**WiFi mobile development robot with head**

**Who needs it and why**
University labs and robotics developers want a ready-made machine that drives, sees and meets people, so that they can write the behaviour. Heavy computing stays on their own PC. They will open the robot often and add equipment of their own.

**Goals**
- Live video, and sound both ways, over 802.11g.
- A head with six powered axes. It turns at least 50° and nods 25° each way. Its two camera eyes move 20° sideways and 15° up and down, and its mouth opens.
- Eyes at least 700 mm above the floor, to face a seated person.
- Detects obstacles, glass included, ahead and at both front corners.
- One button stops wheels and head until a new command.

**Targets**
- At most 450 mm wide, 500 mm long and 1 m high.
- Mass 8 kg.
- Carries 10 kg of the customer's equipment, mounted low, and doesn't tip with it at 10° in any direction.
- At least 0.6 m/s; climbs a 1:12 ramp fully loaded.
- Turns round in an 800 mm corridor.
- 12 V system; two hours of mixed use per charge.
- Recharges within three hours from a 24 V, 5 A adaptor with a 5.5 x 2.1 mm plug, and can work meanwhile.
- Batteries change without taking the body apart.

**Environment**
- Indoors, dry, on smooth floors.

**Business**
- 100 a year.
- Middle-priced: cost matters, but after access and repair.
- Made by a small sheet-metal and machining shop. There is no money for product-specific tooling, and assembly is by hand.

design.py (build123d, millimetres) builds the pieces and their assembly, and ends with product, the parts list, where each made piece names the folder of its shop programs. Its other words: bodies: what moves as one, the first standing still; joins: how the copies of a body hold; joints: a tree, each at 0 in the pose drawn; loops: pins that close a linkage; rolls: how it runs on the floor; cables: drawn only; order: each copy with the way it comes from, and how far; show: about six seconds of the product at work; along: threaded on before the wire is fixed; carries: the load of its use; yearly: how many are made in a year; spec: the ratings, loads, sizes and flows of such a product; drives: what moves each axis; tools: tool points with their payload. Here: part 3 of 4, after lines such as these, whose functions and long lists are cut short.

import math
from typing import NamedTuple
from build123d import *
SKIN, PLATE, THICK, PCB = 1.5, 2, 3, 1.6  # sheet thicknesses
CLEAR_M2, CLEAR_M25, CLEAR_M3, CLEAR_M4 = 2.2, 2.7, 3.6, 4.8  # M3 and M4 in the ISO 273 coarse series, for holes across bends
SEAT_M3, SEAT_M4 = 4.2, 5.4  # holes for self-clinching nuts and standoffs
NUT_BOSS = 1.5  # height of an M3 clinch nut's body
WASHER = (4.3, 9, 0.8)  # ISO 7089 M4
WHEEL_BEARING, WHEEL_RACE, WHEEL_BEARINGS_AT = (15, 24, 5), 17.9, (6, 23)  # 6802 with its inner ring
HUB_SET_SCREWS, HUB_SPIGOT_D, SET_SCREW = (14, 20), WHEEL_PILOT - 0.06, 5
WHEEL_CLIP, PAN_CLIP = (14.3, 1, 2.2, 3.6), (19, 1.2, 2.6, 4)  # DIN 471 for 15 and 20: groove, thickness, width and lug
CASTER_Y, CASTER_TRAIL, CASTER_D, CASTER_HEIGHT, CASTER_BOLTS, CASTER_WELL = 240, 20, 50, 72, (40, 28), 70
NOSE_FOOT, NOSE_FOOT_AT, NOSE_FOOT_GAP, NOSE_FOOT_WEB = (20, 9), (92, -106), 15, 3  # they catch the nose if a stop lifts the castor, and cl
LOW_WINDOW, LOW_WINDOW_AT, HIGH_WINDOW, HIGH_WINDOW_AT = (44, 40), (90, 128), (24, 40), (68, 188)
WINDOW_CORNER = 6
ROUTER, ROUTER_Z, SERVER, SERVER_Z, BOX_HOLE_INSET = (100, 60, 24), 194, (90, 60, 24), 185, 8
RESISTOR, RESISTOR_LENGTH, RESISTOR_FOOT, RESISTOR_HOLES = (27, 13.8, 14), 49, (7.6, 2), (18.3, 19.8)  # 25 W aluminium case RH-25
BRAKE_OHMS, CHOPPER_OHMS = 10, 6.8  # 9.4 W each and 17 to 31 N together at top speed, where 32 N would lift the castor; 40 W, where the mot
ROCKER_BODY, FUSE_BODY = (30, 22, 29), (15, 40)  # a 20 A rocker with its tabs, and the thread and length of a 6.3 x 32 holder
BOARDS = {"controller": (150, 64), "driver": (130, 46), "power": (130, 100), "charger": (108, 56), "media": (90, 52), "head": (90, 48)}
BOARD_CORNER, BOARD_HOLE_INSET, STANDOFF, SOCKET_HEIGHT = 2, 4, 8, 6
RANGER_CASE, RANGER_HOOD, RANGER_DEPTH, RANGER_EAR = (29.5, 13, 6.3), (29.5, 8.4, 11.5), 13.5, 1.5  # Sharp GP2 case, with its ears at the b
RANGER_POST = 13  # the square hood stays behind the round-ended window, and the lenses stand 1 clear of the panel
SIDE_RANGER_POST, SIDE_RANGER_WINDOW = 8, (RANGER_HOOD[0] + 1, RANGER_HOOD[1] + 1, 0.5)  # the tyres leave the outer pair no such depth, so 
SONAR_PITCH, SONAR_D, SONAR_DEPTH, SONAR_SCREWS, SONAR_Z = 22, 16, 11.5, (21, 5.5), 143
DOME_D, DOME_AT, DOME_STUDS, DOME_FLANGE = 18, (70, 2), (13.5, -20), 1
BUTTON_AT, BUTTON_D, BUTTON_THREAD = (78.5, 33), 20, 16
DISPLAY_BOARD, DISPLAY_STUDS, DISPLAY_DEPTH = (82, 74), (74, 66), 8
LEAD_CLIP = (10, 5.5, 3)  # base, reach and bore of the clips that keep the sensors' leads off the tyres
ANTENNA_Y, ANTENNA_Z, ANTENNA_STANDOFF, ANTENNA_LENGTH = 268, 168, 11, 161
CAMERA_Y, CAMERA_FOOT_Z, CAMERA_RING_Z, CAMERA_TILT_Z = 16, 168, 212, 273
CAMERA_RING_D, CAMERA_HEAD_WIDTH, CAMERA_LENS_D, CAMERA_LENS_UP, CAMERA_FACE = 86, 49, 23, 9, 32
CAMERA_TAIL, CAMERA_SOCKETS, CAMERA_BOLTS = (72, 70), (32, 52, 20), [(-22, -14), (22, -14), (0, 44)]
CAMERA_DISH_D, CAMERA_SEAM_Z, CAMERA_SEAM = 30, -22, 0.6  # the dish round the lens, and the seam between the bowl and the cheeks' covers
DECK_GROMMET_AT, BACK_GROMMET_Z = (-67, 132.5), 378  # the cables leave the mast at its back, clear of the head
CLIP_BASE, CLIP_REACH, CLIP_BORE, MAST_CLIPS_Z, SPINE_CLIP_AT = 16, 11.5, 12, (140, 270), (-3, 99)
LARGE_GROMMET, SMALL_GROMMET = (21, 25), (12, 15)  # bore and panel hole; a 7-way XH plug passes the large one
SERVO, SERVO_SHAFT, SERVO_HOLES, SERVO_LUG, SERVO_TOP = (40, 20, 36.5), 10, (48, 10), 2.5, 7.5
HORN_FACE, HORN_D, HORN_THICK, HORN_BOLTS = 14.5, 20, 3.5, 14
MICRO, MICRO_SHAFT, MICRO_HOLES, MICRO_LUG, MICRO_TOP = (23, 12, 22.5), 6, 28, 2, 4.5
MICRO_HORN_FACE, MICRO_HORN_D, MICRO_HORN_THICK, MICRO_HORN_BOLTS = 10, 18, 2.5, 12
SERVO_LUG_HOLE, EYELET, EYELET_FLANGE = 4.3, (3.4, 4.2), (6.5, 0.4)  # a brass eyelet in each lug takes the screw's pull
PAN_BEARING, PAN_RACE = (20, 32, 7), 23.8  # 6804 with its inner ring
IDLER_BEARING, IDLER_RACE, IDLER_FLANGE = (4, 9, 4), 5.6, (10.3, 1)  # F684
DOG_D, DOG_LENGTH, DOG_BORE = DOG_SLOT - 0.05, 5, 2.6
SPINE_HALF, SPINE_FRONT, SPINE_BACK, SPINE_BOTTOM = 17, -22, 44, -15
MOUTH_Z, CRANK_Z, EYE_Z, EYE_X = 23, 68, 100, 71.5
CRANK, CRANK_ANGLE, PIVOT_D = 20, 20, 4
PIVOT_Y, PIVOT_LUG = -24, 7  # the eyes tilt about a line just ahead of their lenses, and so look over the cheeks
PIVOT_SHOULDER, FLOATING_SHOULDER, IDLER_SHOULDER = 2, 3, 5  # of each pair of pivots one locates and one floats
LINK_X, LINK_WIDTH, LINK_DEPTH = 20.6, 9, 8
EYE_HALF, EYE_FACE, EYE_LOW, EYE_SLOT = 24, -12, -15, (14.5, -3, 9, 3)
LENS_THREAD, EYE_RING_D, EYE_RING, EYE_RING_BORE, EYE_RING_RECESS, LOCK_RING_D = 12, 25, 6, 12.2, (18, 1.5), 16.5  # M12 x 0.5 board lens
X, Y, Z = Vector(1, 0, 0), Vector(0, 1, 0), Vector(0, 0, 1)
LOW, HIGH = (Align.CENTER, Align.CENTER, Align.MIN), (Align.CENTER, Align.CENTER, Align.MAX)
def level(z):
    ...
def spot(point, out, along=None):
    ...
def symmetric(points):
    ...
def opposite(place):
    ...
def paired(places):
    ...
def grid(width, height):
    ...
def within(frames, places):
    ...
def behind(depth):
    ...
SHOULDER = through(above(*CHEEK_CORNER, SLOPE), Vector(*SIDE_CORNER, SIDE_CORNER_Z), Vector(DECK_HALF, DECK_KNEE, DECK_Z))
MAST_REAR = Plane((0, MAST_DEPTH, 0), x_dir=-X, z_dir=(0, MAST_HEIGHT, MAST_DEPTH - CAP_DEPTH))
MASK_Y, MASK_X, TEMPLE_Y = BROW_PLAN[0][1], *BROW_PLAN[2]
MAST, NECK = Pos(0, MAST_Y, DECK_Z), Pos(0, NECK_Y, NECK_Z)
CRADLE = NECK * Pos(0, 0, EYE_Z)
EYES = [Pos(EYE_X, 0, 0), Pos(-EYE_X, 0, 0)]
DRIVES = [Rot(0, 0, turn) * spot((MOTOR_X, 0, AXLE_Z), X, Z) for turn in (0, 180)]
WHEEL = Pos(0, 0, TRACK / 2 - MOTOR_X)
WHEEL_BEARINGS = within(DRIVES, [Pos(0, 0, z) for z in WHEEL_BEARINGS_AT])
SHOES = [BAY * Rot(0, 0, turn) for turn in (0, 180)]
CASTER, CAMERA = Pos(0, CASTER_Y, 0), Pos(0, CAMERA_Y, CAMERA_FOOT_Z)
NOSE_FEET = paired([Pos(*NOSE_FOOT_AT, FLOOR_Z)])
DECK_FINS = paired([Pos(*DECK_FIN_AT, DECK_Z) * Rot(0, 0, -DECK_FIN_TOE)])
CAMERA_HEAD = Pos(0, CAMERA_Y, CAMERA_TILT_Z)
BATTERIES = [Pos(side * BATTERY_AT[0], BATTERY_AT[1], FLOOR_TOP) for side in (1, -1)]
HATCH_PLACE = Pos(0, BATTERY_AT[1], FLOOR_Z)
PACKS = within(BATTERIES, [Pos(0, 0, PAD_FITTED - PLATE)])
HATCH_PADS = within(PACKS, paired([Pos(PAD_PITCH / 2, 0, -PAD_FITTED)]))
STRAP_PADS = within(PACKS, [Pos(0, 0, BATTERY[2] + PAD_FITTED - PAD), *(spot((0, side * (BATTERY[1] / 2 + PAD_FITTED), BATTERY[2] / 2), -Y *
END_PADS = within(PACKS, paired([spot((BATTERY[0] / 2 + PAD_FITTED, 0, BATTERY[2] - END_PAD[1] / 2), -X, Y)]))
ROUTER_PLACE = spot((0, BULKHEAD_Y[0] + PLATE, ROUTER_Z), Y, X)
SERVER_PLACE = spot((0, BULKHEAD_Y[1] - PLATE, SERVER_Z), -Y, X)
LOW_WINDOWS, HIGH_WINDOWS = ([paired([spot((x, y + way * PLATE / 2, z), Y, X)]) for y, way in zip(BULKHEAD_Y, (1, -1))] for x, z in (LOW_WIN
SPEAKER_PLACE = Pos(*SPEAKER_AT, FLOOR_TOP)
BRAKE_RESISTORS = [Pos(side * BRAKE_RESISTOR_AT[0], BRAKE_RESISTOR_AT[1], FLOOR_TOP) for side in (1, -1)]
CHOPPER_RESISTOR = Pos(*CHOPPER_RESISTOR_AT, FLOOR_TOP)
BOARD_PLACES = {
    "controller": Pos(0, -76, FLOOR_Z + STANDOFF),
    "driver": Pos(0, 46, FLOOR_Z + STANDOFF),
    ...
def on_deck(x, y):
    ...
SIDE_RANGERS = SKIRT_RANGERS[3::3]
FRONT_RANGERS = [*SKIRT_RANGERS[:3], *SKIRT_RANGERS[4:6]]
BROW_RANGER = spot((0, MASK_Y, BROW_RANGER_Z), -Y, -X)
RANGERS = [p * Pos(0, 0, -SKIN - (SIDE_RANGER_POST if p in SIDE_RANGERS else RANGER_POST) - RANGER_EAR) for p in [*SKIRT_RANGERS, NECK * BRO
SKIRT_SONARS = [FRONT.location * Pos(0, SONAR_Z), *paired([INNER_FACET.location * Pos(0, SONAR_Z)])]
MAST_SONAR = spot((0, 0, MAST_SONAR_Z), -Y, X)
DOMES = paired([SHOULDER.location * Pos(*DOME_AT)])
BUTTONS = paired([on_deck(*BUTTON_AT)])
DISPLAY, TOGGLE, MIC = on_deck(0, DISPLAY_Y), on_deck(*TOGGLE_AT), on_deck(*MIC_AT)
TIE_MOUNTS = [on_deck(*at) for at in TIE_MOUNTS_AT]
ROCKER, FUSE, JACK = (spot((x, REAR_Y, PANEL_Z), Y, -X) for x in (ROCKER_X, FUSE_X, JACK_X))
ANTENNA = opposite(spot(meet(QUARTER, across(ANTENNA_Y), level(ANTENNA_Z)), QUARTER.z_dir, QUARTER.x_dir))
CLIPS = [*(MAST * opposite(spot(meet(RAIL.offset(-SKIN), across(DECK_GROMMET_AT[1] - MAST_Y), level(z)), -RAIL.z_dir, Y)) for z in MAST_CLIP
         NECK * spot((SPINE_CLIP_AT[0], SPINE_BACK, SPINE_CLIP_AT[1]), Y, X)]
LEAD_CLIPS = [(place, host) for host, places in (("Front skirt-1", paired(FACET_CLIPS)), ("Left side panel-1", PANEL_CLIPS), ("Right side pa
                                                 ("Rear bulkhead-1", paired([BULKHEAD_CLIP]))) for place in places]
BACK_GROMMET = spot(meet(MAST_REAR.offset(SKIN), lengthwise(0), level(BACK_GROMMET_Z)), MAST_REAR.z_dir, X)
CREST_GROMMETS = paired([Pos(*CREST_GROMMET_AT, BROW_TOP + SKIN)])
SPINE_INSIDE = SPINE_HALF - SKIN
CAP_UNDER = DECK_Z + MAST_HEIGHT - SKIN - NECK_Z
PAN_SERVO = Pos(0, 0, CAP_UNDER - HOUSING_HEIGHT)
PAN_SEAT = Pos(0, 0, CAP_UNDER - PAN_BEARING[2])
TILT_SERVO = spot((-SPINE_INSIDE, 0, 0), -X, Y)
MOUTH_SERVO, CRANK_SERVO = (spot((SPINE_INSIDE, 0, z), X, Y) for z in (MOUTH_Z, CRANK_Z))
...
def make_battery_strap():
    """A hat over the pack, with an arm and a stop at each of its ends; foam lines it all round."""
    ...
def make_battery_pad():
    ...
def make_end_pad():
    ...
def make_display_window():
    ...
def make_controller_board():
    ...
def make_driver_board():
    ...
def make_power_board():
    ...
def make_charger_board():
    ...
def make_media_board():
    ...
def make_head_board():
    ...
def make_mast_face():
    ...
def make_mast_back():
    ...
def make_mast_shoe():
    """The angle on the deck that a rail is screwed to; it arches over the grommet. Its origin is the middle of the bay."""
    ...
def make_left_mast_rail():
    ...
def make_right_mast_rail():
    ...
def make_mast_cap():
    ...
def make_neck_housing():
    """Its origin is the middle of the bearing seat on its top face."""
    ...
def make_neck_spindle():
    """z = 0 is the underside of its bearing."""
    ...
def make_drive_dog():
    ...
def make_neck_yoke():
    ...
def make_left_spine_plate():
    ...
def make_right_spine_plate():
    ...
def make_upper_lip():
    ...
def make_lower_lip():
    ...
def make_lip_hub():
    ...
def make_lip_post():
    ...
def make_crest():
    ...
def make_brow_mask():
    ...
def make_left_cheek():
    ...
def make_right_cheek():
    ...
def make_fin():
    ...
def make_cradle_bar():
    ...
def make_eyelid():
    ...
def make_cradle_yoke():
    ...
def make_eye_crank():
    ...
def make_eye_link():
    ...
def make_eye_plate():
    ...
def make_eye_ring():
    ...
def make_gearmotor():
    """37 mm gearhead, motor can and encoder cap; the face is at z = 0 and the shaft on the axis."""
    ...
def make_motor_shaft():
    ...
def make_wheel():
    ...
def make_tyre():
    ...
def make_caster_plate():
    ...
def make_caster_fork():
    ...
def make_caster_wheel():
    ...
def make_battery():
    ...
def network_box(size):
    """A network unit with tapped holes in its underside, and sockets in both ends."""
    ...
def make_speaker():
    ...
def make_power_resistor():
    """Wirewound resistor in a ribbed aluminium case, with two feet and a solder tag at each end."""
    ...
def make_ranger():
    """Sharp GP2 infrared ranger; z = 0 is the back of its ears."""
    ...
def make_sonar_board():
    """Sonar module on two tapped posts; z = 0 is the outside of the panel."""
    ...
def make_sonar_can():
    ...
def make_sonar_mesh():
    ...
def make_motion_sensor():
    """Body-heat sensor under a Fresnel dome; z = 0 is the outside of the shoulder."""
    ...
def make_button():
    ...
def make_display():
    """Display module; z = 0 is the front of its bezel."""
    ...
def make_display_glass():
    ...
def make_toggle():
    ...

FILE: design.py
def make_rocker():
    length, width, depth = ROCKER_BODY
    with BuildPart() as part:
        Box(length + 3, width + 3, 2, align=LOW)
        Box(length, width, depth - 10, align=HIGH)
        Box(12, 6.3, depth, align=HIGH)
        with BuildSketch(Plane.XZ):  # the two wings that snap behind the panel
            add(rounded_polygon(symmetric([(length / 2, -12), (length / 2 + 0.7, -SKIN)])))
        extrude(amount=width / 4, both=True)
        with BuildSketch(Plane.XZ):
            Polygon((-12, 2), (12, 2), (12, 7), (-12, 3), align=None)
        extrude(amount=9, both=True)
    return part.part


def make_fuse_holder():
    r, length = FUSE_BODY[0] / 2, FUSE_BODY[1]
    with BuildPart() as part:
        turned([(0, -length), (r - 1.5, -length), (r - 1.5, -12), (r, -12), (r, 0), (r + 1.5, 0), (r + 1.5, 3), (r, 3), (r, 12, 1), (0, 12)])
    return part.part


def make_charge_socket():
    with BuildPart() as part:
        turned([(0, -13), (3.25, -13), (3.25, -8), (4, -8), (4, 0), (5, 0), (5, 2), (2.8, 2), (2.8, -7), (1, -7), (1, 1), (0, 1)])
    return part.part


def make_antenna():
    """Whip on a knuckle and a bulkhead socket; z is the socket's axis and y the whip's."""
    with BuildPart() as part:
        turned([(0, -11), (3.175, -11), (3.175, 0), (5, 0), (5, ANTENNA_STANDOFF), (0, ANTENNA_STANDOFF)])
        with BuildSketch(Plane.XY.offset(ANTENNA_STANDOFF)):
            add(rounded_polygon([(0, -8), (6, -8, 3), (6.5, 88, 40), (4.2, 112, 60), (3.3, ANTENNA_LENGTH, 2.5), (0, ANTENNA_LENGTH)]))
        revolve(axis=Axis((0, 0, ANTENNA_STANDOFF), Y))
    return part.part


def make_microphone():
    """Electret capsule in its rubber sleeve."""
    with BuildPart() as part:
        turned([(0, -9), (4.5, -9), (4.5, -PLATE), (3.5, -PLATE), (3.5, 0), (4, 0), (3.5, 0.8), (1.5, 0.8), (1.5, -1), (0, -1)])
    return part.part


def make_tie_mount():
    with BuildPart() as part:
        Box(8, 14, 2, align=LOW)
        with GridLocations(0, 11, 1, 2):
            Box(8, 3, 6, align=LOW)
        with Locations((0, 0, 3.5)):
            Box(4, 16, 2, mode=Mode.SUBTRACT)
        Hole(CLEAR_M3 / 2)
    return part.part


def make_grommet(size, panel):
    bore, hole = size[0] / 2, size[1] / 2
    with BuildPart() as part:
        turned([(bore, 1.5, 0.7), (hole + 1.5, 1.5, 1), (hole + 1.5, 0), (hole, 0), (hole, -panel), (hole + 1.5, -panel), (hole + 1.5, -panel - 1.5, 1), (bore, -panel - 1.5, 0.7)])
    return part.part


def make_edging(window):
    """Channel strip that lines a window; z = 0 is the middle of the sheet."""
    with BuildPart() as part:
        for grow, reach, mode in ((3, PLATE / 2 + 1, Mode.ADD), (4, PLATE / 2, Mode.SUBTRACT), (0, PLATE / 2, Mode.ADD), (-1, PLATE, Mode.SUBTRACT)):
            with BuildSketch():
                RectangleRounded(window[0] + 2 * grow, window[1] + 2 * grow, WINDOW_CORNER + grow)
            extrude(amount=reach, both=True, mode=mode)
    return part.part


def make_cable_clip(base, reach, bore):
    """Adhesive foot, post and tie; the cables run along y."""
    with BuildPart() as part:
        Box(base, base, 2, align=LOW)
        Box(base / 4, 4, reach, align=LOW)
        with Locations(spot((0, 0, reach), Y)):
            Cylinder(bore / 2 + 1, 4)
            Hole(bore / 2, 3)
    return part.part


def make_camera_base():
    ring = CAMERA_RING_Z - CAMERA_FOOT_Z
    with BuildPart() as part:
        turned([(0, 0), (CAMERA_RING_D / 2, 0), (CAMERA_RING_D / 2, ring, 2.5), (0, ring)])
        with BuildSketch():
            with Locations((0, CAMERA_TAIL[1] / 2)):
                RectangleRounded(*CAMERA_TAIL, 6)
        extrude(amount=ring - 4)
        with Locations((0, 0, ring)):
            Hole(10.05, 8)
        with Locations(*paired([spot(CAMERA_SOCKETS, X, Y)])):
            Box(12, 10, 8, align=LOW, mode=Mode.SUBTRACT)
        holes([Pos(*at) for at in CAMERA_BOLTS], 4, 8)
    return part.part


def make_camera_yoke():
    """Built about the tilt axis: a bowl that rises into two round cheeks."""
    low, floor = CAMERA_RING_Z - CAMERA_TILT_Z, -37.5
    with BuildPart() as part:
        with BuildSketch(Plane.XZ):
            with BuildLine():
                Spline((37.5, low), (39.5, -40), (44, -4), (41, 22))
                Polyline((41, 22), (0, 22), (0, low), (37.5, low))
            make_face()
        revolve(axis=Axis.Z)
        with BuildSketch(Plane.YZ):
            add(rounded_polygon(symmetric([(46, low - 1), (40, floor - 8, 15), (27, -22, 30), (22, 21, 20)])))
        extrude(amount=50, both=True, mode=Mode.INTERSECT)
        with BuildSketch(level(CAMERA_SEAM_Z)):
            Circle(CAMERA_RING_D)
            with BuildSketch(mode=Mode.SUBTRACT):
                Circle(41)
                Rectangle(CAMERA_RING_D, 54, mode=Mode.INTERSECT)
        extrude(amount=CAMERA_SEAM, mode=Mode.SUBTRACT)
        with Locations((0, 0, floor)):
            Box(CAMERA_HEAD_WIDTH + 1.6, 100, 80, align=LOW, mode=Mode.SUBTRACT)
        with Locations((0, 0, low)):
            Cylinder(10, 7.8, align=HIGH)
        holes([spot((0, 0, 0), X)], 12.1, CAMERA_HEAD_WIDTH / 2 + 6)
    return part.part


def make_camera_head():
    chin = Vector(0, 5 - CAMERA_FACE, -21)
    with BuildPart() as part:
        with BuildSketch(Plane.YZ):
            add(rounded_polygon([(-CAMERA_FACE, -14, 2), (10 - CAMERA_FACE, -28, 2), (30, -28, 26), (30, 13, 14), (-CAMERA_FACE, 29, 3)]))
        extrude(amount=CAMERA_HEAD_WIDTH / 2, both=True)
        fillet(part.faces().filter_by(Axis.X).edges(), 1.5)
        with Locations(spot((0, 0, 0), X)):
            Cylinder(6, CAMERA_HEAD_WIDTH + 11)
        with Locations(spot((0, -CAMERA_FACE, CAMERA_LENS_UP), -Y)):
            CounterSinkHole(CAMERA_LENS_D / 2, CAMERA_DISH_D / 2, 8, 143)
        windows([spot(chin, (0, -14, -10), X)], 16, 7, reach=0.8)
        holes([spot(chin, (0, -14, -10))], 3, 3)  # microphone port
    return part.part


def make_camera_lens():
    with BuildPart() as part:
        turned([(0, -8), (CAMERA_LENS_D / 2, -8), (CAMERA_LENS_D / 2, -1.2), (9, -1.2), (6.5, -3.5), (0, -3.5)])
    return part.part


def make_camera_glass():
    with BuildPart() as part:
        turned([(0, -3.5), (6.3, -3.5), (5, -2.3, 4), (0, -1.8)])
    return part.part


def make_servo():
    """Standard servo; z = 0 is the face of its lugs on the shaft's side."""
    length, width, height = SERVO
    with BuildPart() as part:
        with BuildSketch(Plane(SERVO_MIDDLE * Pos(0, 0, SERVO_TOP))):
            RectangleRounded(length, width, 2.5)
        extrude(amount=-height)
        with BuildSketch(Plane(SERVO_MIDDLE)):
            RectangleRounded(SERVO_HOLES[0] + 6.5, width - 1.5, 2)
        extrude(amount=-SERVO_LUG)
        Cylinder(6.5, SERVO_TOP + 1.5, align=LOW)
        with Locations((0, 0, SERVO_TOP)):
            Hole(3.02, 6)
        holes(SERVO_LUGS, SERVO_LUG_HOLE)
    return part.part


def servo_output(top, face, diameter, thick, spline, taps, thread):
    """The splined shaft with the round horn that it is sold with."""
    with BuildPart() as part:
        turned([(0, top), (spline / 2, top), (spline / 2, face - thick - 1), (spline / 2 + 1.5, face - thick - 1), (spline / 2 + 1.5, face - thick),
                (diameter / 2, face - thick), (diameter / 2, face), (0, face)])
        holes(within(Pos(0, 0, face), taps), thread, thick)
    return part.part


def make_horn():
    return servo_output(SERVO_TOP - 6, HORN_FACE, HORN_D, HORN_THICK, 6, HORN_HOLES, 2.5)


def make_micro_servo():
    length, width, height = MICRO
    with BuildPart() as part:
        with BuildSketch(Plane(MICRO_MIDDLE * Pos(0, 0, MICRO_TOP))):
            RectangleRounded(length, width, 1)
        extrude(amount=-height)
        with BuildSketch(Plane(MICRO_MIDDLE)):
            RectangleRounded(MICRO_HOLES + 4.5, width, 1)
        extrude(amount=-MICRO_LUG)
        Cylinder(5.5, MICRO_TOP + 1.5, align=LOW)
        with Locations((0, 0, MICRO_TOP)):
            Hole(2.42, 4)
        holes(MICRO_LUGS, CLEAR_M2)
    return part.part


def make_micro_horn():
    return servo_output(MICRO_TOP - 4, MICRO_HORN_FACE, MICRO_HORN_D, MICRO_HORN_THICK, 4.8, MICRO_HORN_HOLES, 2)


EYE_HOLDER, LENS_LENGTH = 8, 9


def make_eye_lens():
    """Lens and holder of a board camera; z = 0 is the front of the eye plate."""
    with BuildPart() as part:
        with Locations((0, 0, -SKIN)):
            Box(16, 16, EYE_HOLDER, align=HIGH)
        turned([(0, -SKIN), (LENS_THREAD / 2, -SKIN), (LENS_THREAD / 2, LENS_LENGTH - 1), (4.5, LENS_LENGTH - 1), (2, LENS_LENGTH - 3), (0, LENS_LENGTH - 2.5)])
    return part.part


def make_eye_board():
    with BuildPart() as part:
        with Locations((0, 0, -SKIN - EYE_HOLDER)):
            Box(34, 20, PCB, align=HIGH)
            with Locations((0, 0, -PCB)):
                Box(8, 4, 4, align=HIGH)  # keyed socket
    return part.part


# ---------------------------------------------------------------- standard parts

HEADS = {  # diameter and height
    "ISO7380": {2.5: (4.7, 1.4), 3: (5.7, 1.65), 4: (7.6, 2.2)},
    "ISO4762": {2: (3.8, 2), 2.5: (4.5, 2.5), 3: (5.5, 3), 4: (7, 4)},
}
NUTS = {2: (4, 1.6), 2.5: (5, 2), 3: (5.5, 2.4)}  # across flats and height
CLINCH_NUTS = {3: (SEAT_M3, 6.3, NUT_BOSS), 4: (SEAT_M4, 7.9, 2)}


def make_screw(standard, d, length):
    head, height = HEADS[standard][d]
    crown = [(head / 2, 0.15 * height), (0.4 * head, 0.7 * height, 0.4 * d), (0.2 * head, height)] if standard == "ISO7380" else [(head / 2, height, 0.1 * d)]
    with BuildPart() as part:
        turned([(0, -length), (0.38 * d, -length), (d / 2, 0.12 * d - length), (d / 2, 0), (head / 2, 0), *crown, (0, height)])
        with BuildSketch(level(height)):
            RegularPolygon(0.32 * d, 6, major_radius=False)
        extrude(amount=-0.6 * height, mode=Mode.SUBTRACT)
    return part.part


def make_shoulder_screw(shoulder):
    """4 mm shoulder, M3 x 4 thread; z = 0 is the shoulder's seat."""
    with BuildPart() as part:
        turned([(0, -4), (1.5, -4), (1.5, 0), (PIVOT_D / 2 - 0.02, 0), (PIVOT_D / 2 - 0.02, shoulder), (3.25, shoulder), (3.25, shoulder + 2, 0.4), (0, shoulder + 2)])
        with BuildSketch(level(shoulder + 2)):
            RegularPolygon(1, 6, major_radius=False)
        extrude(amount=-1.5, mode=Mode.SUBTRACT)
    return part.part


def make_nut(d, flats, height):
    with BuildPart() as part:
        with BuildSketch():
            RegularPolygon(flats / 2, 6, major_radius=False, rotation=30)
            Circle(d / 2, mode=Mode.SUBTRACT)
        extrude(amount=height)
    return part.part


def make_locknut():
    with BuildPart() as part:
        add(make_nut(3, *NUTS[3]))
        add(make_sleeve(3, 5.2, 4))
    return part.part


def make_clinch_nut(d):
    shank, body, height = CLINCH_NUTS[d]
    with BuildPart() as part:
        turned([(d / 2, -0.9), (shank / 2, -0.9), (shank / 2, 0), (body / 2, 0), (body / 2, height), (d / 2, height)])
    return part.part


def make_sleeve(bore, outside, length):
    with BuildPart() as part:
        Cylinder(outside / 2, length, align=LOW)
        Hole(bore / 2)
    return part.part


def make_outer_ring(bearing, race, lip=None):
    """A ball bearing's outer ring with its sunk shields; lip: the diameter and thickness of its flange."""
    r, rim, width = race / 2, bearing[1] / 2, bearing[2]
    shield = r + 0.6 * (rim - r)
    foot = [(lip[0] / 2, 0), (lip[0] / 2, lip[1]), (rim, lip[1])] if lip else [(rim, 0)]
    with BuildPart() as part:
        turned([(r, 0.3), (shield, 0.3), (shield, 0), *foot, (rim, width), (shield, width), (shield, width - 0.3), (r, width - 0.3)])
    return part.part


def make_circlip(clip):
    """z = 0 is its loaded face."""
    groove, thick, width, lug = clip
    with BuildPart() as part:
        with BuildSketch():
            Circle(groove / 2 + width)
            with PolarLocations(groove / 2 + lug / 2, 2, -15, 30):
                Circle(lug / 2)
                Circle(0.85, mode=Mode.SUBTRACT)
            Circle(groove / 2, mode=Mode.SUBTRACT)
            Rectangle(groove, 1.5, align=(Align.MIN, Align.CENTER), mode=Mode.SUBTRACT)
        extrude(amount=-thick)
    return part.part


def make_eyelet():
    """z = 0 is the underside of its flange."""
    (bore, sleeve), (rim, thick) = EYELET, EYELET_FLANGE
    with BuildPart() as part:
        turned([(bore / 2, -SERVO_LUG), (sleeve / 2, -SERVO_LUG), (sleeve / 2, 0), (rim / 2, 0), (rim / 2, thick), (bore / 2, thick)])
    return part.part


def make_pin(d, length):
    with BuildPart() as part:
        Cylinder(d / 2, length, align=LOW)
        chamfer(part.edges().sort_by(Axis.Z)[-1], 0.12 * d)
    return part.part


def make_set_screw():
    with BuildPart() as part:
        turned([(0, -SET_SCREW), (1.55, -SET_SCREW), (2, 0.5 - SET_SCREW), (2, 0), (0, 0)])
        with BuildSketch():
            RegularPolygon(1, 6, major_radius=False)
        extrude(amount=-2.3, mode=Mode.SUBTRACT)
    return part.part


# ---------------------------------------------------------------- fixings


class Item(NamedTuple):
    """One screw, nut, stud or spacer."""

    kind: str
    place: Location
    way: Vector  # where it comes from
    fixing: str
    body: str
    host: str  # the piece that it is pressed into


HARDWARE = []


def stack(fixing, places, *layers, body="base"):
    """At each place: the layers, as (kind, offset, 1 from outside or -1 from behind, host)."""
    for kind, offset, side, host in layers:
        HARDWARE.extend(Item(kind, p * offset, Plane(p).z_dir * side, fixing, body, host) for p in places)


def screwed(fixing, places, screw, **body):
    stack(fixing, places, (screw, Pos(), 1, None), **body)


def clinched(fixing, places, screw, grip, host, **body):
    stack(fixing, places, (screw, Pos(), 1, None), ("Clinch nut " + screw.split()[1][:2], behind(grip), -1, host), **body)


def bolted(fixing, places, screw, grip, **body):
    stack(fixing, places, (screw, Pos(), 1, None), ("Nut " + screw.split()[1].split("x")[0], behind(grip), -1, None), **body)


def board_mounted(name, host, **body):
    stack(name + " board", within(BOARD_PLACES[name] * Pos(0, 0, PCB), board_holes(name)),
          ("Screw M3x6", Pos(), 1, None), ("Standoff", Pos(0, 0, -PCB - STANDOFF), -1, host), **body)


def washered(fixing, places, screw, **body):
    stack(fixing, places, ("Washer M4", Pos(), 1, None), (screw, Pos(0, 0, WASHER[2]), 1, None), **body)


def ranger_mounted(fixing, rangers, post="Ranger post", length=RANGER_POST, **body):
    places = within(rangers, RANGER_SCREWS)
    stack(fixing + " posts", places, (post, behind(SKIN), -1, None), ("Screw M3x5", Pos(), 1, None), **body)
    screwed(fixing, within(places, [behind(SKIN + length + RANGER_EAR)]), "Screw M3x5", **body)


SIDES = {"left": lambda places: places, "right": lambda places: [opposite(p) for p in places]}
FLOOR = "Floor plate-1"

clinched("front hem", FRONT_HEM_SCREWS, "Screw M3x6", SKIN + PLATE, FLOOR)
clinched("rear hem", REAR_HEM_SCREWS, "Screw M3x6", SKIN + PLATE, FLOOR)
clinched("deck front", DECK_FRONT_SCREWS, "Screw M3x6", SKIN + PLATE, "Front skirt-1")
clinched("deck rear", DECK_REAR_SCREWS, "Screw M3x6", SKIN + PLATE, "Rear skirt-1")
clinched("hatch", within(HATCH_PLACE, HATCH_SCREWS), "Screw M3x6", SKIN + PLATE, FLOOR)
clinched("bridge", within(CASTER, BRIDGE_SCREWS), "Screw M4x8", 2 * PLATE, FLOOR)
clinched("caster", within(CASTER, CASTER_SCREWS), "Screw M4x8", 2 * PLATE, "Caster bridge-1")
clinched("nose feet", NOSE_FOOT_SCREWS, "Screw M4x8", NOSE_FOOT_WEB + PLATE, FLOOR)
clinched("speaker", within(SPEAKER_PLACE, SPEAKER_SCREWS), "Screw M3x6", 2 * PLATE, FLOOR)
clinched("resistors", RESISTOR_SCREWS, "Screw M3x6", RESISTOR_FOOT[1] + PLATE, FLOOR)
clinched("shelf", SHELF_SCREWS, "Screw M4x8", 2 * PLATE, "Front bulkhead-1")
screwed("camera", within(CAMERA, CAMERA_SCREWS), "Screw M4x8")
screwed("router", within(ROUTER_PLACE, box_screws(ROUTER)), "Screw M3x6")
screwed("server", within(SERVER_PLACE, box_screws(SERVER)), "Screw M3x6")
for end, feet, bolts, free in zip(("Front", "Rear"), BULKHEAD_FOOT_SCREWS, MAST_BOLTS, PAYLOAD_BOLTS):
    clinched(end + " bulkhead", feet, "Screw M4x8", 2 * PLATE, FLOOR)
    clinched("shoes", bolts, "Screw M4x10", 3 * PLATE, end + " bulkhead-1")
    stack("payload", free, ("Clinch nut M4", behind(2 * PLATE), -1, end + " bulkhead-1"))
board_mounted("controller", FLOOR)
board_mounted("driver", FLOOR)
board_mounted("media", "Front bulkhead-1")
board_mounted("power", "Rear bulkhead-1")
board_mounted("charger", "Rear bulkhead-1")
board_mounted("head", "Crest-1", body="head")
ranger_mounted("rangers", FRONT_RANGERS)
ranger_mounted("rangers", SIDE_RANGERS, "Short post", SIDE_RANGER_POST)
screwed("sonars", within(SKIRT_SONARS, SONAR_POSTS), "Screw M2x6")
screwed("mast sonar", within(MAST * MAST_SONAR, SONAR_POSTS), "Screw M2x6")
bolted("tie mounts", TIE_MOUNTS, "Screw M3x8", 2 * PLATE)
stack("display studs", within(DISPLAY, grid(*DISPLAY_STUDS)), ("Stud M2.5x18", behind(0), 1, "Deck-1"), ("Spacer", behind(2 * PLATE), -1, None))
stack("display", within(DISPLAY, grid(*DISPLAY_STUDS)), ("Nut M2.5", behind(2 * PLATE + DISPLAY_DEPTH + PCB), -1, None))
for k, (side, turn) in enumerate(SIDES.items()):
    panel, rail = f"{side.title()} side panel-1", f"{side.title()} mast rail-1"
    clinched(side + " panel", turn(SIDE_HEM_SCREWS), "Screw M3x6", SKIN + PLATE, FLOOR)
    clinched(side + " panel", turn(FRONT_LAP_SCREWS), "Screw M3x6", 2 * SKIN, "Front skirt-1")
    clinched(side + " panel", turn(REAR_LAP_SCREWS), "Screw M3x6", 2 * SKIN, "Rear skirt-1")
    clinched(side + " panel", turn(DECK_SIDE_SCREWS), "Screw M3x6", SKIN + PLATE, panel)
    clinched(side + " handle", turn(HANDLE_SCREWS), "Screw M3x6", SKIN + THICK, f"{side.title()} handle-1")
    stack(side + " dome", within(DOMES[k], DOME_FIXINGS), ("Stud M2.5x8", behind(0), 1, panel), ("Nut M2.5", behind(SKIN + DOME_FLANGE + PCB), -1, None))
    clinched(side + " bracket", turn([p for p in BRACKET_SCREWS if p.position.Y > 0]), "Screw M4x8", THICK + PLATE, FLOOR)
    clinched("stiffener", turn(STIFFENER_SCREWS), "Screw M4x10", THICK + 2 * PLATE, FLOOR)
    clinched("deck fins", turn(within(DECK_FINS[0], DECK_FIN_SCREWS)), "Screw M3x8", THICK + PLATE, "Deck-1")
    screwed(side + " motor", within(DRIVES[k], LOW_MOTOR_SCREWS), "Screw M3x8")
    screwed(side + " barrel", within(DRIVES[k], BARREL_SCREWS), "Screw M3x12")
    stack(side + " barrel", within(DRIVES[k], BRACKET_NUTS), ("Clinch nut M3", behind(THICK), -1, f"Motor bracket-{k + 1}"))
    screwed(side + " hub", within(DRIVES[k], SET_SCREWS), "Set screw", body=side + " wheel")
    washered(side + " wheel", within(DRIVES[k], WHEEL_SCREWS), "Screw M4x12", body=side + " wheel")
    clinched("mast", turn(SHOE_SCREWS), "Screw M4x8", SKIN + PLATE, f"Mast shoe-{k + 1}")
    clinched("straps", within(BATTERIES[k], STRAP_SCREWS), "Screw M3x6", PLATE + SKIN, f"Battery strap-{k + 1}")
    clinched("mast face", within(MAST, turn(FACE_RAIL_SCREWS)), "Screw M3x6", PLATE + SKIN, rail)
    clinched("mast back", within(MAST, turn(BACK_RAIL_SCREWS)), "Screw M3x6", 2 * SKIN, rail)
    clinched(side + " rail", within(MAST, turn(RAIL_CAP_SCREWS)), "Screw M3x6", 2 * SKIN, "Mast cap-1")
    clinched("crest", within(NECK, turn(SPINE_TOP_SCREWS)), "Screw M3x6", 2 * SKIN, f"{side.title()} spine plate-1", body="head")
    clinched(side + " fin", within(NECK, turn(FIN_SCREWS[0])), "Capscrew M3x5", PLATE + SKIN, "Brow mask-1", body="head")
    clinched(side + " cheek", within(NECK, turn(FIN_SCREWS[1])), "Capscrew M3x5", PLATE + SKIN, f"{side.title()} cheek-1", body="head")
    stack("cradle pivots", within(NECK, turn([spot((SPINE_HALF, PIVOT_Y, EYE_Z), X)])),
          (("Pivot screw", "Floating screw")[k], Pos(0, 0, NUT_BOSS), 1, None), ("Clinch nut M3", Pos(), 1, f"{side.title()} spine plate-1"), body="head")
    bolted("eye servos", within(CRADLE * EYE_SERVOS[k], within(MICRO_LUGS, [behind(MICRO_LUG)])), "Screw M2x6", MICRO_LUG + SKIN, body="cradle")
    screwed("eye plates", within(CRADLE * EYES[k], EYE_SCREWS), "Screw M2x4", body=side + " eye")
clinched("mast face", within(MAST, FACE_CAP_SCREWS), "Screw M3x6", PLATE + SKIN, "Mast cap-1")
clinched("mast back", within(MAST, BACK_CAP_SCREWS), "Screw M3x6", 2 * SKIN, "Mast cap-1")
screwed("housing", within(NECK, HOUSING_SCREWS), "Screw M3x8")
stack("pan servo", within(NECK * PAN_SERVO, within(SERVO_LUGS, [behind(SERVO_LUG)])), ("Eyelet", Pos(), 1, None), ("Screw M3x8", Pos(0, 0, EYELET_FLANGE[1]), 1, None))
stack("dogs", DOGS, ("Drive dog", Pos(), 1, None), ("Screw M2.5x8", Pos(0, 0, DOG_LENGTH), 1, None), body="neck")
screwed("yoke", within(NECK, YOKE_SCREWS), "Screw M3x8", body="neck")
bolted("eyelids", within(within(CRADLE, EYELIDS), EYELID_HOLES), "Screw M2x6", 2 * SKIN, body="cradle")
screwed("tilt horn", within(NECK, TILT_SCREWS), "Screw M2.5x5", body="neck")
stack("idler", [NECK * spot((SPINE_HALF, 0, 0), X)], ("Idler screw", Pos(0, 0, NUT_BOSS), 1, None), ("Clinch nut M3", Pos(), 1, "Left spine plate-1"), body="head")
for fixing, servos in (("tilt servo", [TILT_SERVO]), ("face servos", [MOUTH_SERVO, CRANK_SERVO])):
    stack(fixing, within(within(NECK, servos), SERVO_LUGS), ("Eyelet", behind(SERVO_LUG), -1, None), ("Screw M3x10", Pos(0, 0, SKIN), 1, None),
          ("Locknut M3", behind(SERVO_LUG + EYELET_FLANGE[1]), -1, None), body="head")
clinched("spine", within(NECK, SPINE_BACK_SCREWS), "Screw M3x6", 2 * SKIN, "Left spine plate-1", body="head")
clinched("upper lip", within(NECK, UPPER_LIP_SCREWS), "Screw M3x6", 2 * SKIN, "Upper lip-1", body="head")
screwed("lip post", [NECK * spot((-SPINE_INSIDE, 0, MOUTH_Z), X)], "Screw M3x6", body="head")
screwed("lip pivot", [NECK * spot((-SPINE_HALF - LIP_POST, 0, MOUTH_Z), -X)], "Floating screw", body="head")
screwed("lip hub", within(NECK, LIP_HUB_SCREWS), "Screw M2.5x16", body="jaw")
washered("lip hub", [NECK * LIP_CLAMP], "Capscrew M4x8", body="jaw")
screwed("crank", within(NECK * CRANK_PLACE * Pos(0, 0, SKIN), HORN_HOLES[:2]), "Screw M2.5x5", body="crank")
screwed("link foot", [NECK * spot(CRANK_PIN + (LINK_X + LINK_WIDTH, 0, CRANK_Z), X)], "Pivot screw", body="link")
screwed("link head", [CRADLE * spot(CRADLE_PIN + X * LINK_X, -X)], "Pivot screw", body="link")
clinched("cradle", within(CRADLE, CRADLE_SCREWS), "Screw M3x6", 2 * SKIN, "Cradle yoke-1", body="cradle")
clinched("mask", within(NECK, MASK_SCREWS), "Screw M3x6", 2 * SKIN, "Brow mask-1", body="head")
bolted("crest corners", within(NECK, CREST_SCREWS), "Screw M2x4", SKIN, body="head")
ranger_mounted("brow ranger", [NECK * BROW_RANGER], body="head")

NAMES = [f"{item.kind}-{sum(i.kind == item.kind for i in HARDWARE[:k + 1])}" for k, item in enumerate(HARDWARE)]


def every(kind, shape):
    return [item.place * shape for item in HARDWARE if item.kind == kind]


def copies(shape, places):
    return [place * shape for place in places]


LENSES = within(within(CRADLE, EYES), [spot((0, EYE_FACE, 0), -Y, X)])
CAMERA_LENS = CAMERA_HEAD * spot((0, -CAMERA_FACE, CAMERA_LENS_UP), -Y)
CAN_PLACES = within([*within(SKIRT_SONARS, [Pos(0, 0, -SONAR_DEPTH)]), MAST * MAST_SONAR * Pos(0, 0, SKIN - PLATE - SONAR_DEPTH)], SONAR_CANS)
SONAR_PLACES = [*SKIRT_SONARS, MAST * MAST_SONAR * Pos(0, 0, SKIN - PLATE)]

if __name__ == "__main__":
    servo, horn = make_servo(), make_horn()
    assembly = Compound(children=[
        Pos() * make_floor_plate(),  # Floor plate-1
        HATCH_PLACE * make_battery_hatch(),  # Battery hatch-1
        Pos() * make_front_skirt(),  # Front skirt-1
        Pos() * make_rear_skirt(),  # Rear skirt-1
        Pos() * make_left_side_panel(),  # Left side panel-1
        Pos() * make_right_side_panel(),  # Right side panel-1
        Pos() * make_deck(),  # Deck-1
        SHOULDER.location * make_left_handle(),  # Left handle-1
        opposite(SHOULDER.location) * make_right_handle(),  # Right handle-1
        DECK_FINS[0] * make_left_deck_fin(),  # Left deck fin-1
        DECK_FINS[1] * make_right_deck_fin(),  # Right deck fin-1
        Pos() * make_front_bulkhead(),  # Front bulkhead-1
        Pos() * make_rear_bulkhead(),  # Rear bulkhead-1
        CAMERA * make_camera_shelf(),  # Camera shelf-1
        *copies(make_motor_bracket(), DRIVES),  # Motor bracket
        Pos() * make_axle_stiffener(),  # Axle stiffener-1
        *copies(make_gearmotor(), DRIVES),  # Gearmotor
        *copies(make_motor_shaft(), DRIVES),  # Motor shaft
        *copies(make_bearing_barrel(), DRIVES),  # Bearing barrel
        *copies(make_outer_ring(WHEEL_BEARING, WHEEL_RACE), WHEEL_BEARINGS),  # Wheel bearing outer ring
        *copies(make_sleeve(WHEEL_BEARING[0], WHEEL_RACE, WHEEL_BEARING[2]), WHEEL_BEARINGS),  # Wheel bearing inner ring
        *copies(make_circlip(WHEEL_CLIP), WHEEL_BEARINGS[::2]),  # Wheel circlip
        *copies(make_wheel_hub(), DRIVES),  # Wheel hub
        *copies(make_wheel(), within(DRIVES, [WHEEL])),  # Wheel
        *copies(make_tyre(), within(DRIVES, [WHEEL])),  # Tyre
        CASTER * make_caster_bridge(),  # Caster bridge-1
        CASTER * make_caster_plate(),  # Caster plate-1
        CASTER * make_caster_fork(),  # Caster fork-1
        CASTER * spot((0, CASTER_TRAIL, CASTER_D / 2), X) * make_caster_wheel(),  # Caster wheel-1
        *copies(make_nose_foot(), NOSE_FEET),  # Nose foot

        *copies(make_battery(), PACKS),  # Battery
        *copies(make_battery_pad(), [*STRAP_PADS, *HATCH_PADS]),  # Battery pad
        *copies(make_end_pad(), END_PADS),  # End pad
        *copies(make_battery_strap(), within(BATTERIES, [Rot(0, 0, 90)])),  # Battery strap
        BOARD_PLACES["controller"] * make_controller_board(),  # Controller board-1
        BOARD_PLACES["driver"] * make_driver_board(),  # Driver board-1
        BOARD_PLACES["power"] * make_power_board(),  # Power board-1
        BOARD_PLACES["charger"] * make_charger_board(),  # Charger board-1
        BOARD_PLACES["media"] * make_media_board(),  # Media board-1
        BOARD_PLACES["head"] * make_head_board(),  # Head board-1
        ROUTER_PLACE * network_box(ROUTER),  # Router-1
        SERVER_PLACE * network_box(SERVER),  # Video server-1
        SPEAKER_PLACE * make_speaker(),  # Speaker-1
        *copies(make_power_resistor(), BRAKE_RESISTORS),  # Brake resistor
        CHOPPER_RESISTOR * make_power_resistor(),  # Chopper resistor-1
        *copies(make_ranger(), RANGERS),  # Ranger
        *copies(make_sonar_board(), SONAR_PLACES),  # Sonar board
        *copies(make_sonar_can(), CAN_PLACES),  # Sonar can
        *copies(make_sonar_mesh(), within(CAN_PLACES, [Pos(0, 0, SONAR_DEPTH - 2)])),  # Sonar mesh
        *copies(make_motion_sensor(), DOMES),  # Motion sensor
        *copies(make_button(), BUTTONS),  # Button
        *copies(make_nut(BUTTON_THREAD, 19, 3), within(BUTTONS, [behind(PLATE)])),  # Button nut
        DISPLAY * Pos(0, 0, -PLATE) * make_display_window(),  # Display window-1
        DISPLAY * Pos(0, 0, -2 * PLATE) * make_display(),  # Display-1
        DISPLAY * Pos(0, 0, -2 * PLATE) * make_display_glass(),  # Display glass-1
        TOGGLE * make_toggle(),  # Mute switch-1
        TOGGLE * make_nut(5, 7, 1.2),  # Mute switch nut-1
        MIC * make_microphone(),  # Microphone-1
        *copies(make_tie_mount(), within(TIE_MOUNTS, [behind(PLATE)])),  # Tie mount
        ROCKER * make_rocker(),  # Main switch-1
        FUSE * make_fuse_holder(),  # Fuse holder-1
        FUSE * behind(SKIN) * make_nut(FUSE_BODY[0], 18, 3),  # Fuse holder nut-1
        JACK * make_charge_socket(),  # Charge socket-1
        JACK * behind(SKIN) * make_nut(8, 13, 4),  # Charge socket nut-1
        ANTENNA * make_antenna(),  # Antenna-1
        ANTENNA * behind(SKIN) * make_nut(6.35, 8, 2),  # Antenna nut-1
        on_deck(*DECK_GROMMET_AT) * make_grommet(LARGE_GROMMET, PLATE),  # Deck grommet-1
        MAST * BACK_GROMMET * make_grommet(LARGE_GROMMET, SKIN),  # Mast grommet-1
        *copies(make_grommet(SMALL_GROMMET, SKIN), within(NECK, CREST_GROMMETS)),  # Grommet
        *copies(make_edging(LOW_WINDOW), [*LOW_WINDOWS[0], *LOW_WINDOWS[1]]),  # Long edging
        *copies(make_edging(HIGH_WINDOW), [*HIGH_WINDOWS[0], *HIGH_WINDOWS[1]]),  # Short edging
        *copies(make_cable_clip(CLIP_BASE, CLIP_REACH, CLIP_BORE), CLIPS),  # Cable clip
        *copies(make_cable_clip(*LEAD_CLIP), [place for place, _ in LEAD_CLIPS]),  # Lead clip
        CAMERA * make_camera_base(),  # Camera base-1
        CAMERA_HEAD * make_camera_yoke(),  # Camera yoke-1
        CAMERA_HEAD * make_camera_head(),  # Camera head-1
        CAMERA_LENS * make_camera_lens(),  # Camera lens-1
        CAMERA_LENS * make_camera_glass(),  # Camera glass-1
        *copies(make_mast_shoe(), SHOES),  # Mast shoe
        MAST * make_mast_face(),  # Mast face-1
        MAST * MAST_REAR.location * make_mast_back(),  # Mast back-1
        MAST * make_left_mast_rail(),  # Left mast rail-1
        MAST * make_right_mast_rail(),  # Right mast rail-1
        MAST * make_mast_cap(),  # Mast cap-1
        NECK * Pos(0, 0, CAP_UNDER) * make_neck_housing(),  # Neck housing-1
        NECK * PAN_SEAT * make_outer_ring(PAN_BEARING, PAN_RACE),  # Pan bearing outer ring-1
        NECK * PAN_SEAT * make_sleeve(PAN_BEARING[0], PAN_RACE, PAN_BEARING[2]),  # Pan bearing inner ring-1
        NECK * PAN_SEAT * PAN_TURN * make_neck_spindle(),  # Neck spindle-1
        NECK * PAN_SEAT * make_circlip(PAN_CLIP),  # Pan circlip-1
        NECK * make_neck_yoke(),  # Neck yoke-1
        NECK * IDLER * make_outer_ring(IDLER_BEARING, IDLER_RACE, IDLER_FLANGE),  # Idler bearing outer ring-1
        NECK * IDLER * make_sleeve(IDLER_BEARING[0], IDLER_RACE, IDLER_BEARING[2]),  # Idler bearing inner ring-1
        *copies(servo, within(NECK, [PAN_SERVO, TILT_SERVO])),  # Neck servo
        *copies(horn, within(NECK, [PAN_SERVO * PAN_TURN, TILT_SERVO])),  # Neck servo horn
        *copies(servo, within(NECK, [MOUTH_SERVO, CRANK_SERVO])),  # Face servo
        *copies(horn, within(NECK, [MOUTH_SERVO, CRANK_SERVO * CRANK_TURN])),  # Face servo horn
        NECK * make_left_spine_plate(),  # Left spine plate-1
        NECK * make_right_spine_plate(),  # Right spine plate-1
        NECK * make_upper_lip(),  # Upper lip-1
        NECK * make_lower_lip(),  # Lower lip-1
        NECK * MOUTH_SERVO * Pos(0, 0, HORN_FACE) * make_lip_hub(),  # Lip hub-1
        NECK * spot((-SPINE_HALF, 0, MOUTH_Z), -X) * make_lip_post(),  # Lip post-1
        NECK * make_crest(),  # Crest-1
        NECK * make_brow_mask(),  # Brow mask-1
        NECK * make_left_cheek(),  # Left cheek-1
        NECK * make_right_cheek(),  # Right cheek-1
        *copies(make_fin(), within(NECK, [Pos(MASK_X, 0), Pos(-MASK_X - PLATE, 0)])),  # Fin
        CRADLE * make_cradle_bar(),  # Cradle bar-1
        *copies(make_eyelid(), within(CRADLE, EYELIDS)),  # Eyelid
        CRADLE * make_cradle_yoke(),  # Cradle yoke-1
        NECK * CRANK_PLACE * make_eye_crank(),  # Eye crank-1
        NECK * spot(CRANK_PIN + (LINK_X, 0, CRANK_Z), X, LINK_RUN) * make_eye_link(),  # Eye link-1
        *copies(make_micro_servo(), within(CRADLE, EYE_SERVOS)),  # Eye servo
        *copies(make_micro_horn(), within(CRADLE, EYE_SERVOS)),  # Eye servo horn
        *copies(make_eye_plate(), within(CRADLE, EYES)),  # Eye plate
        *copies(make_eye_lens(), LENSES),  # Eye lens
        *copies(make_eye_board(), LENSES),  # Eye board
        *copies(make_eye_ring(), LENSES),  # Eye ring
        *copies(make_sleeve(LENS_THREAD, LOCK_RING_D, 2.5), within(LENSES, [Pos(0, 0, EYE_RING - EYE_RING_RECESS[1])])),  # Lens lock ring
        *every("Screw M2x4", make_screw("ISO4762", 2, 4)),  # Screw M2x4
        *every("Screw M2x6", make_screw("ISO4762", 2, 6)),  # Screw M2x6
        *every("Screw M2.5x5", make_screw("ISO7380", 2.5, 5)),  # Screw M2.5x5
        *every("Screw M2.5x8", make_screw("ISO7380", 2.5, 8)),  # Screw M2.5x8
        *every("Screw M2.5x16", make_screw("ISO4762", 2.5, 16)),  # Screw M2.5x16
        *every("Screw M3x5", make_screw("ISO7380", 3, 5)),  # Screw M3x5
        *every("Screw M3x6", make_screw("ISO7380", 3, 6)),  # Screw M3x6
        *every("Screw M3x8", make_screw("ISO7380", 3, 8)),  # Screw M3x8
        *every("Screw M3x10", make_screw("ISO7380", 3, 10)),  # Screw M3x10
        *every("Screw M3x12", make_screw("ISO7380", 3, 12)),  # Screw M3x12
        *every("Screw M4x8", make_screw("ISO7380", 4, 8)),  # Screw M4x8
        *every("Screw M4x10", make_screw("ISO7380", 4, 10)),  # Screw M4x10
        *every("Screw M4x12", make_screw("ISO7380", 4, 12)),  # Screw M4x12
        *every("Capscrew M3x5", make_screw("ISO4762", 3, 5)),  # Capscrew M3x5
        *every("Capscrew M4x8", make_screw("ISO4762", 4, 8)),  # Capscrew M4x8
        *every("Washer M4", make_sleeve(*WASHER)),  # Washer M4
        *every("Set screw", make_set_screw()),  # Set screw
        *every("Pivot screw", make_shoulder_screw(PIVOT_SHOULDER)),  # Pivot screw
        *every("Floating screw", make_shoulder_screw(FLOATING_SHOULDER)),  # Floating screw
        *every("Idler screw", make_shoulder_screw(IDLER_SHOULDER)),  # Idler screw
        *every("Nut M2", make_nut(2, *NUTS[2])),  # Nut M2
        *every("Nut M2.5", make_nut(2.5, *NUTS[2.5])),  # Nut M2.5
        *every("Nut M3", make_nut(3, *NUTS[3])),  # Nut M3
        *every("Locknut M3", make_locknut()),  # Locknut M3
        *every("Eyelet", make_eyelet()),  # Eyelet
        *every("Drive dog", make_drive_dog()),  # Drive dog
        *every("Clinch nut M3", make_clinch_nut(3)),  # Clinch nut M3
        *every("Clinch nut M4", make_clinch_nut(4)),  # Clinch nut M4
        *every("Standoff", make_sleeve(3, SEAT_M3, STANDOFF)),  # Standoff
        *every("Ranger post", make_nut(3, NUTS[3][0], RANGER_POST)),  # Ranger post
        *every("Short post", make_nut(3, NUTS[3][0], SIDE_RANGER_POST)),  # Short post
        *every("Stud M2.5x8", make_pin(2.5, 8)),  # Stud M2.5x8
        *every("Stud M2.5x18", make_pin(2.5, 18)),  # Stud M2.5x18
        *every("Spacer", make_sleeve(CLEAR_M25, 5, DISPLAY_DEPTH)),  # Spacer
    ])

# ---------------------------------------------------------------- product

RED, GREY, SILVER, PALE, BLACK = "#c41a06 paint", "#5a5c5a paint", "#b4b5b6 paint", "#d6d7d9 paint", "#1c1c1e paint"
BARE, STAINLESS, WHITE, DARK, FOAM = "aluminium", "stainless steel", "#d8dadc plastic", "black plastic", "black foam"
SHEET, BAR = "aluminium 5052-H32", "aluminium 6061-T6"


def made(name, finish, material=SHEET, **more):
    return {name: {"folder": name.lower().replace(" ", "_"), "material": material, "finish": finish, **more}}


def unit(bought, **parts):
    """A bought unit; each of its parts as (finish, material, grams, threads)."""
    return {name.replace("_", " "): {"bought": bought, "finish": finish, "material": material, "grams": grams, **({"threads": threads[0]} if threads else {})}
            for name, (finish, material, grams, *threads) in parts.items()}


def thread(d, pitch, start, end, male=False):
    return {"male": male, "d": d, "pitch": pitch, "from": list(start), "to": list(end)}


def tapped(places, d, pitch, top, bottom):
    return [thread(d, pitch, (p.position.X, p.position.Y, top), (p.position.X, p.position.Y, bottom)) for p in places]


def axial(d, pitch, top, bottom, male=False):
    return [thread(d, pitch, (0, 0, top), (0, 0, bottom), male)]


HORN_THREADS = tapped(HORN_HOLES, 2.5, 0.45, HORN_FACE, HORN_FACE - HORN_THICK)

PIECES = {
    **made("Floor plate", BARE), **made("Front skirt", RED), **made("Rear skirt", RED), **made("Left side panel", RED), **made("Right side panel", RED),
    **made("Deck", GREY), **made("Left handle", GREY), **made("Right handle", GREY), **made("Left deck fin", BLACK), **made("Right deck fin", BLACK),
    **made("Front bulkhead", BARE), **made("Rear bulkhead", BARE), **made("Camera shelf", BARE), **made("Motor bracket", BARE), **made("Caster bridge", BARE),
    **made("Axle stiffener", BARE), **made("Wheel hub", BARE, BAR), **made("Battery strap", BLACK), **made("Battery pad", FOAM, "foam"), **made("End pad", FOAM, "foam"),
    **made("Nose foot", DARK, "acetal (POM)"),
    **made("Bearing barrel", BARE, BAR), **made("Battery hatch", BARE), **made("Mast shoe", RED), **made("Display window", "clear", "acrylic"),
    **{name: piece for board in BOARDS for name, piece in made(f"{board.title()} board", "green", "FR4").items()},
    **made("Mast face", SILVER), **made("Mast back", SILVER), **made("Left mast rail", RED), **made("Right mast rail", RED), **made("Mast cap", RED),
    **made("Neck housing", BARE, BAR), **made("Neck spindle", BARE, BAR), **made("Drive dog", "brass", "brass C360"), **made("Neck yoke", BLACK),
    **made("Left spine plate", PALE), **made("Right spine plate", PALE), **made("Upper lip", PALE), **made("Lower lip", PALE),
    **made("Lip hub", BARE, BAR), **made("Lip post", BARE, BAR), **made("Crest", PALE), **made("Brow mask", RED),
    **made("Left cheek", RED), **made("Right cheek", RED), **made("Fin", SILVER),
    **made("Cradle bar", BLACK), **made("Cradle yoke", BARE), **made("Eye crank", BARE), **made("Eye link", BARE, BAR),
    **made("Eyelid", BLACK), **made("Eye plate", SILVER), **made("Eye ring", DARK, "acetal (POM)"),
    **unit("DC gear motor 37 mm, 12 V, 5 A stall, ratio 60, 80 rpm, 3.9 N m, with 800-count optical encoder",
           Gearmotor=("steel", "steel", 270, tapped(MOTOR_SCREWS, 3, 0.5, 0, -7)), Motor_shaft=("steel", "steel", 9)),
    **unit("robot wheel 180 x 24 with rubber tyre", Wheel=(DARK, "PA6", 115), Tyre=("black rubber", "rubber", 140)),
    **unit("swivel castor 50 mm, ball race, 25 kg", Caster_plate=("zinc steel", "steel", 50), Caster_fork=("zinc steel", "steel", 45), Caster_wheel=("black rubber", "PA6", 35)),
    **unit("NiMH battery pack 12 V 3.8 Ah on a plugged lead, with 10k thermistor, thermal cut-out and resettable fuse", Battery=("#25405e plastic", "PVC", 620)),
    **unit("WiFi router 802.11g with serial port and brass inserts, 12 V 4 W", Router=("#33363a plastic", "ABS", 110, tapped(box_screws(ROUTER), 3, 0.5, 0, 6))),
    **unit("two-channel network video server with brass inserts, 12 V 3 W", Video_server=("#33363a plastic", "ABS", 95, tapped(box_screws(SERVER), 3, 0.5, 0, 6))),
    **unit("loudspeaker 40 mm, 8 ohm 1 W", Speaker=(DARK, "ABS", 22)),
    **unit(f"wirewound resistor {BRAKE_OHMS} ohm 25 W in an aluminium case", Brake_resistor=("#b8963c paint", "aluminium", 13)),
    **unit(f"wirewound resistor {CHOPPER_OHMS} ohm 25 W in an aluminium case", Chopper_resistor=("#b8963c paint", "aluminium", 13)),
    **unit("infrared ranger Sharp GP2Y0A21, 10 to 80 cm, 5 V", Ranger=(DARK, "ABS", 4)),
    # the module's two tapped posts are brass and its cans are soldered in
    **unit("ultrasonic ranger module 40 kHz, 5 V", Sonar_board=("#173a2a plastic", "FR4", 5, tapped(SONAR_POSTS, 2, 0.4, -SKIN, -SKIN - 7)),
           Sonar_can=(BARE, "aluminium", 1.5), Sonar_mesh=(DARK, "ABS", 0.2)),
    **unit("pyroelectric motion sensor module with dome, 5 V", Motion_sensor=("#c4c6c6 plastic", "HDPE", 7)),
    **unit("latching push button 16 mm, lit green, 12 V 3 A", Button=("#1fd03c plastic", "PC", 9, axial(BUTTON_THREAD, 1, 0, -16, True))),
    **unit("panel nut M16x1", Button_nut=("steel", "brass", 3, axial(BUTTON_THREAD, 1, 0, 3))),
    **unit("graphic display module 128 x 64, 5 V", Display=("#55585c paint", "FR4", 50), Display_glass=("#22262a plastic", "glass", 6)),
    **unit("sub-miniature toggle switch 28 V 1 A", Mute_switch=(DARK, "PA6", 3, axial(5, 0.5, 3, -PLATE, True))),
    **unit("panel nut M5x0.5", Mute_switch_nut=("blackened steel", "steel", 0.2, axial(5, 0.5, 0, 1.2))),
    **unit("electret microphone 6 mm in a rubber sleeve", Microphone=("black rubber", "rubber", 1)),
    **unit("cable tie mount, screw fixing M3", Tie_mount=(DARK, "PA6", 0.4)),
    **unit("snap-in rocker switch 30 x 22 with 6.3 mm tabs, 12 V DC 20 A", Main_switch=(DARK, "PA6", 13)),
    **unit("panel fuse holder 6.3 x 32, 20 A, with 15 A slow fuse", Fuse_holder=(DARK, "PA6", 14, axial(FUSE_BODY[0], 1, 0, -12, True))),
    **unit("panel nut M15x1", Fuse_holder_nut=(DARK, "PA6", 0.4, axial(FUSE_BODY[0], 1, 0, 3))),
    "Charge socket": {"bought": "JACK 5.5x2.1"},
    "Charge socket nut": {"bought": "ISO4035 M8x1"},
    **unit("whip antenna 2.4 GHz 5 dBi on an RP-SMA bulkhead socket", Antenna=(DARK, "TPE", 22, axial(6.35, 0.706, 0, -11, True))),
    **unit("RP-SMA panel nut 1/4-36", Antenna_nut=("brass", "brass", 0.4, axial(6.35, 0.706, 0, 2))),
    **unit("cable grommet 21 x 25 x 2", Deck_grommet=("black rubber", "rubber", 1.3)),
    **unit("cable grommet 21 x 25 x 1.5", Mast_grommet=("black rubber", "rubber", 1.2)),
    **unit("cable grommet 12 x 15 x 1.5", Grommet=("black rubber", "rubber", 0.6)),
    **unit("grommet edging for 2 mm sheet, 158 long", Long_edging=("black rubber", "rubber", 1.8)),
    **unit("grommet edging for 2 mm sheet, 118 long", Short_edging=("black rubber", "rubber", 1.3)),
    **unit("self-adhesive stand-off mount with cable tie", Cable_clip=(DARK, "PA6", 0.9)),
    **unit("self-adhesive mount 10 x 10 with cable tie", Lead_clip=(DARK, "PA6", 0.3)),
    **unit("pan-tilt-zoom network camera 12 V 10 W with two geared stepper motors and brass inserts",
           Camera_base=(WHITE, "ABS", 210, tapped([Pos(*at) for at in CAMERA_BOLTS], 4, 0.7, 0, 8)),
           Camera_yoke=(WHITE, "ABS", 90), Camera_head=(WHITE, "ABS", 120), Camera_lens=(DARK, "ABS", 15), Camera_glass=("#2f6fe0 plastic", "glass", 0.3)),
    "Pan bearing outer ring": {"bought": "BEARING 6804"}, "Pan bearing inner ring": {"bought": "BEARING 6804"},
    "Wheel bearing outer ring": {"bought": "BEARING 6802"}, "Wheel bearing inner ring": {"bought": "BEARING 6802"},
    **unit("flanged ball bearing F684ZZ, 4 x 9 x 4", Idler_bearing_outer_ring=("steel", "bearing steel 100Cr6", 0.9), Idler_bearing_inner_ring=("steel", "bearing steel 100Cr6", 0.3)),
    **{f"{name} circlip": {"bought": f"circlip DIN 471 {size}", "finish": "blackened steel", "material": "spring steel", "grams": grams, "flexible": True}
       for name, size, grams in (("Wheel", "15 x 1", 0.7), ("Pan", "20 x 1.2", 1.3))},
    **unit("brass servo eyelet 3.4 x 4.2 x 2.5", Eyelet=("brass", "brass", 0.2)),
    **unit("standard servo 6 V 2 A, metal gears, 1.3 N m, with round horn", Neck_servo=(DARK, "PA6", 56), Neck_servo_horn=(BLACK, "aluminium", 4, HORN_THREADS)),
    **unit("standard servo 6 V 0.8 A, 0.4 N m, with round horn", Face_servo=(DARK, "PA6", 41), Face_servo_horn=(BLACK, "aluminium", 4, HORN_THREADS)),
    **unit("micro servo 6 V 0.5 A, 0.2 N m, with round horn", Eye_servo=(DARK, "PA6", 11),
           Eye_servo_horn=(BLACK, "aluminium", 2, tapped(MICRO_HORN_HOLES, 2, 0.4, MICRO_HORN_FACE, MICRO_HORN_FACE - MICRO_HORN_THICK))),
    **unit("colour board camera 640 x 480, 5 V, with M12 lens", Eye_lens=(DARK, "ABS", 6, axial(LENS_THREAD, 0.5, LENS_LENGTH - 1, -SKIN, True)), Eye_board=("#3f9a2c plastic", "FR4", 4)),
    **unit("lens lock ring M12x0.5", Lens_lock_ring=(BARE, "aluminium", 0.7, axial(LENS_THREAD, 0.5, 0, 2.5))),
    **{f"Screw {size}": {"bought": f"ISO4762 {size}", "finish": STAINLESS} for size in ("M2x4", "M2x6", "M2.5x16")},
    **{f"Screw {size}": {"bought": f"ISO7380 {size}", "finish": STAINLESS} for size in ("M2.5x5", "M2.5x8", "M3x5", "M3x6", "M3x8", "M3x10", "M3x12", "M4x8", "M4x10", "M4x12")},
    **{f"Nut {size}": {"bought": f"ISO4032 {size}"} for size in ("M2", "M2.5", "M3")},
    **{f"Clinch nut {size}": {"bought": f"CLINCH {size}"} for size in ("M3", "M4")},
    **{f"Stud {size}": {"bought": f"STUD {size}"} for size in ("M2.5x8", "M2.5x18")},
    "Standoff": {"bought": f"STANDOFF M3x{STANDOFF}"},
    **{f"Capscrew {size}": {"bought": f"ISO4762 {size}", "finish": STAINLESS} for size in ("M3x5", "M4x8")},
    "Washer M4": {"bought": "ISO7089 M4", "finish": STAINLESS},
    "Set screw": {"bought": f"ISO4026 M4x{SET_SCREW}"},
    "Locknut M3": {"bought": "ISO10511 M3"},
    **unit("shoulder screw 4 x 2, M3", Pivot_screw=(STAINLESS, "stainless steel 304", 0.9, axial(3, 0.5, 0, -4, True))),
    **unit("shoulder screw 4 x 3, M3", Floating_screw=(STAINLESS, "stainless steel 304", 1, axial(3, 0.5, 0, -4, True))),
    **unit("shoulder screw 4 x 5, M3", Idler_screw=(STAINLESS, "stainless steel 304", 1.2, axial(3, 0.5, 0, -4, True))),
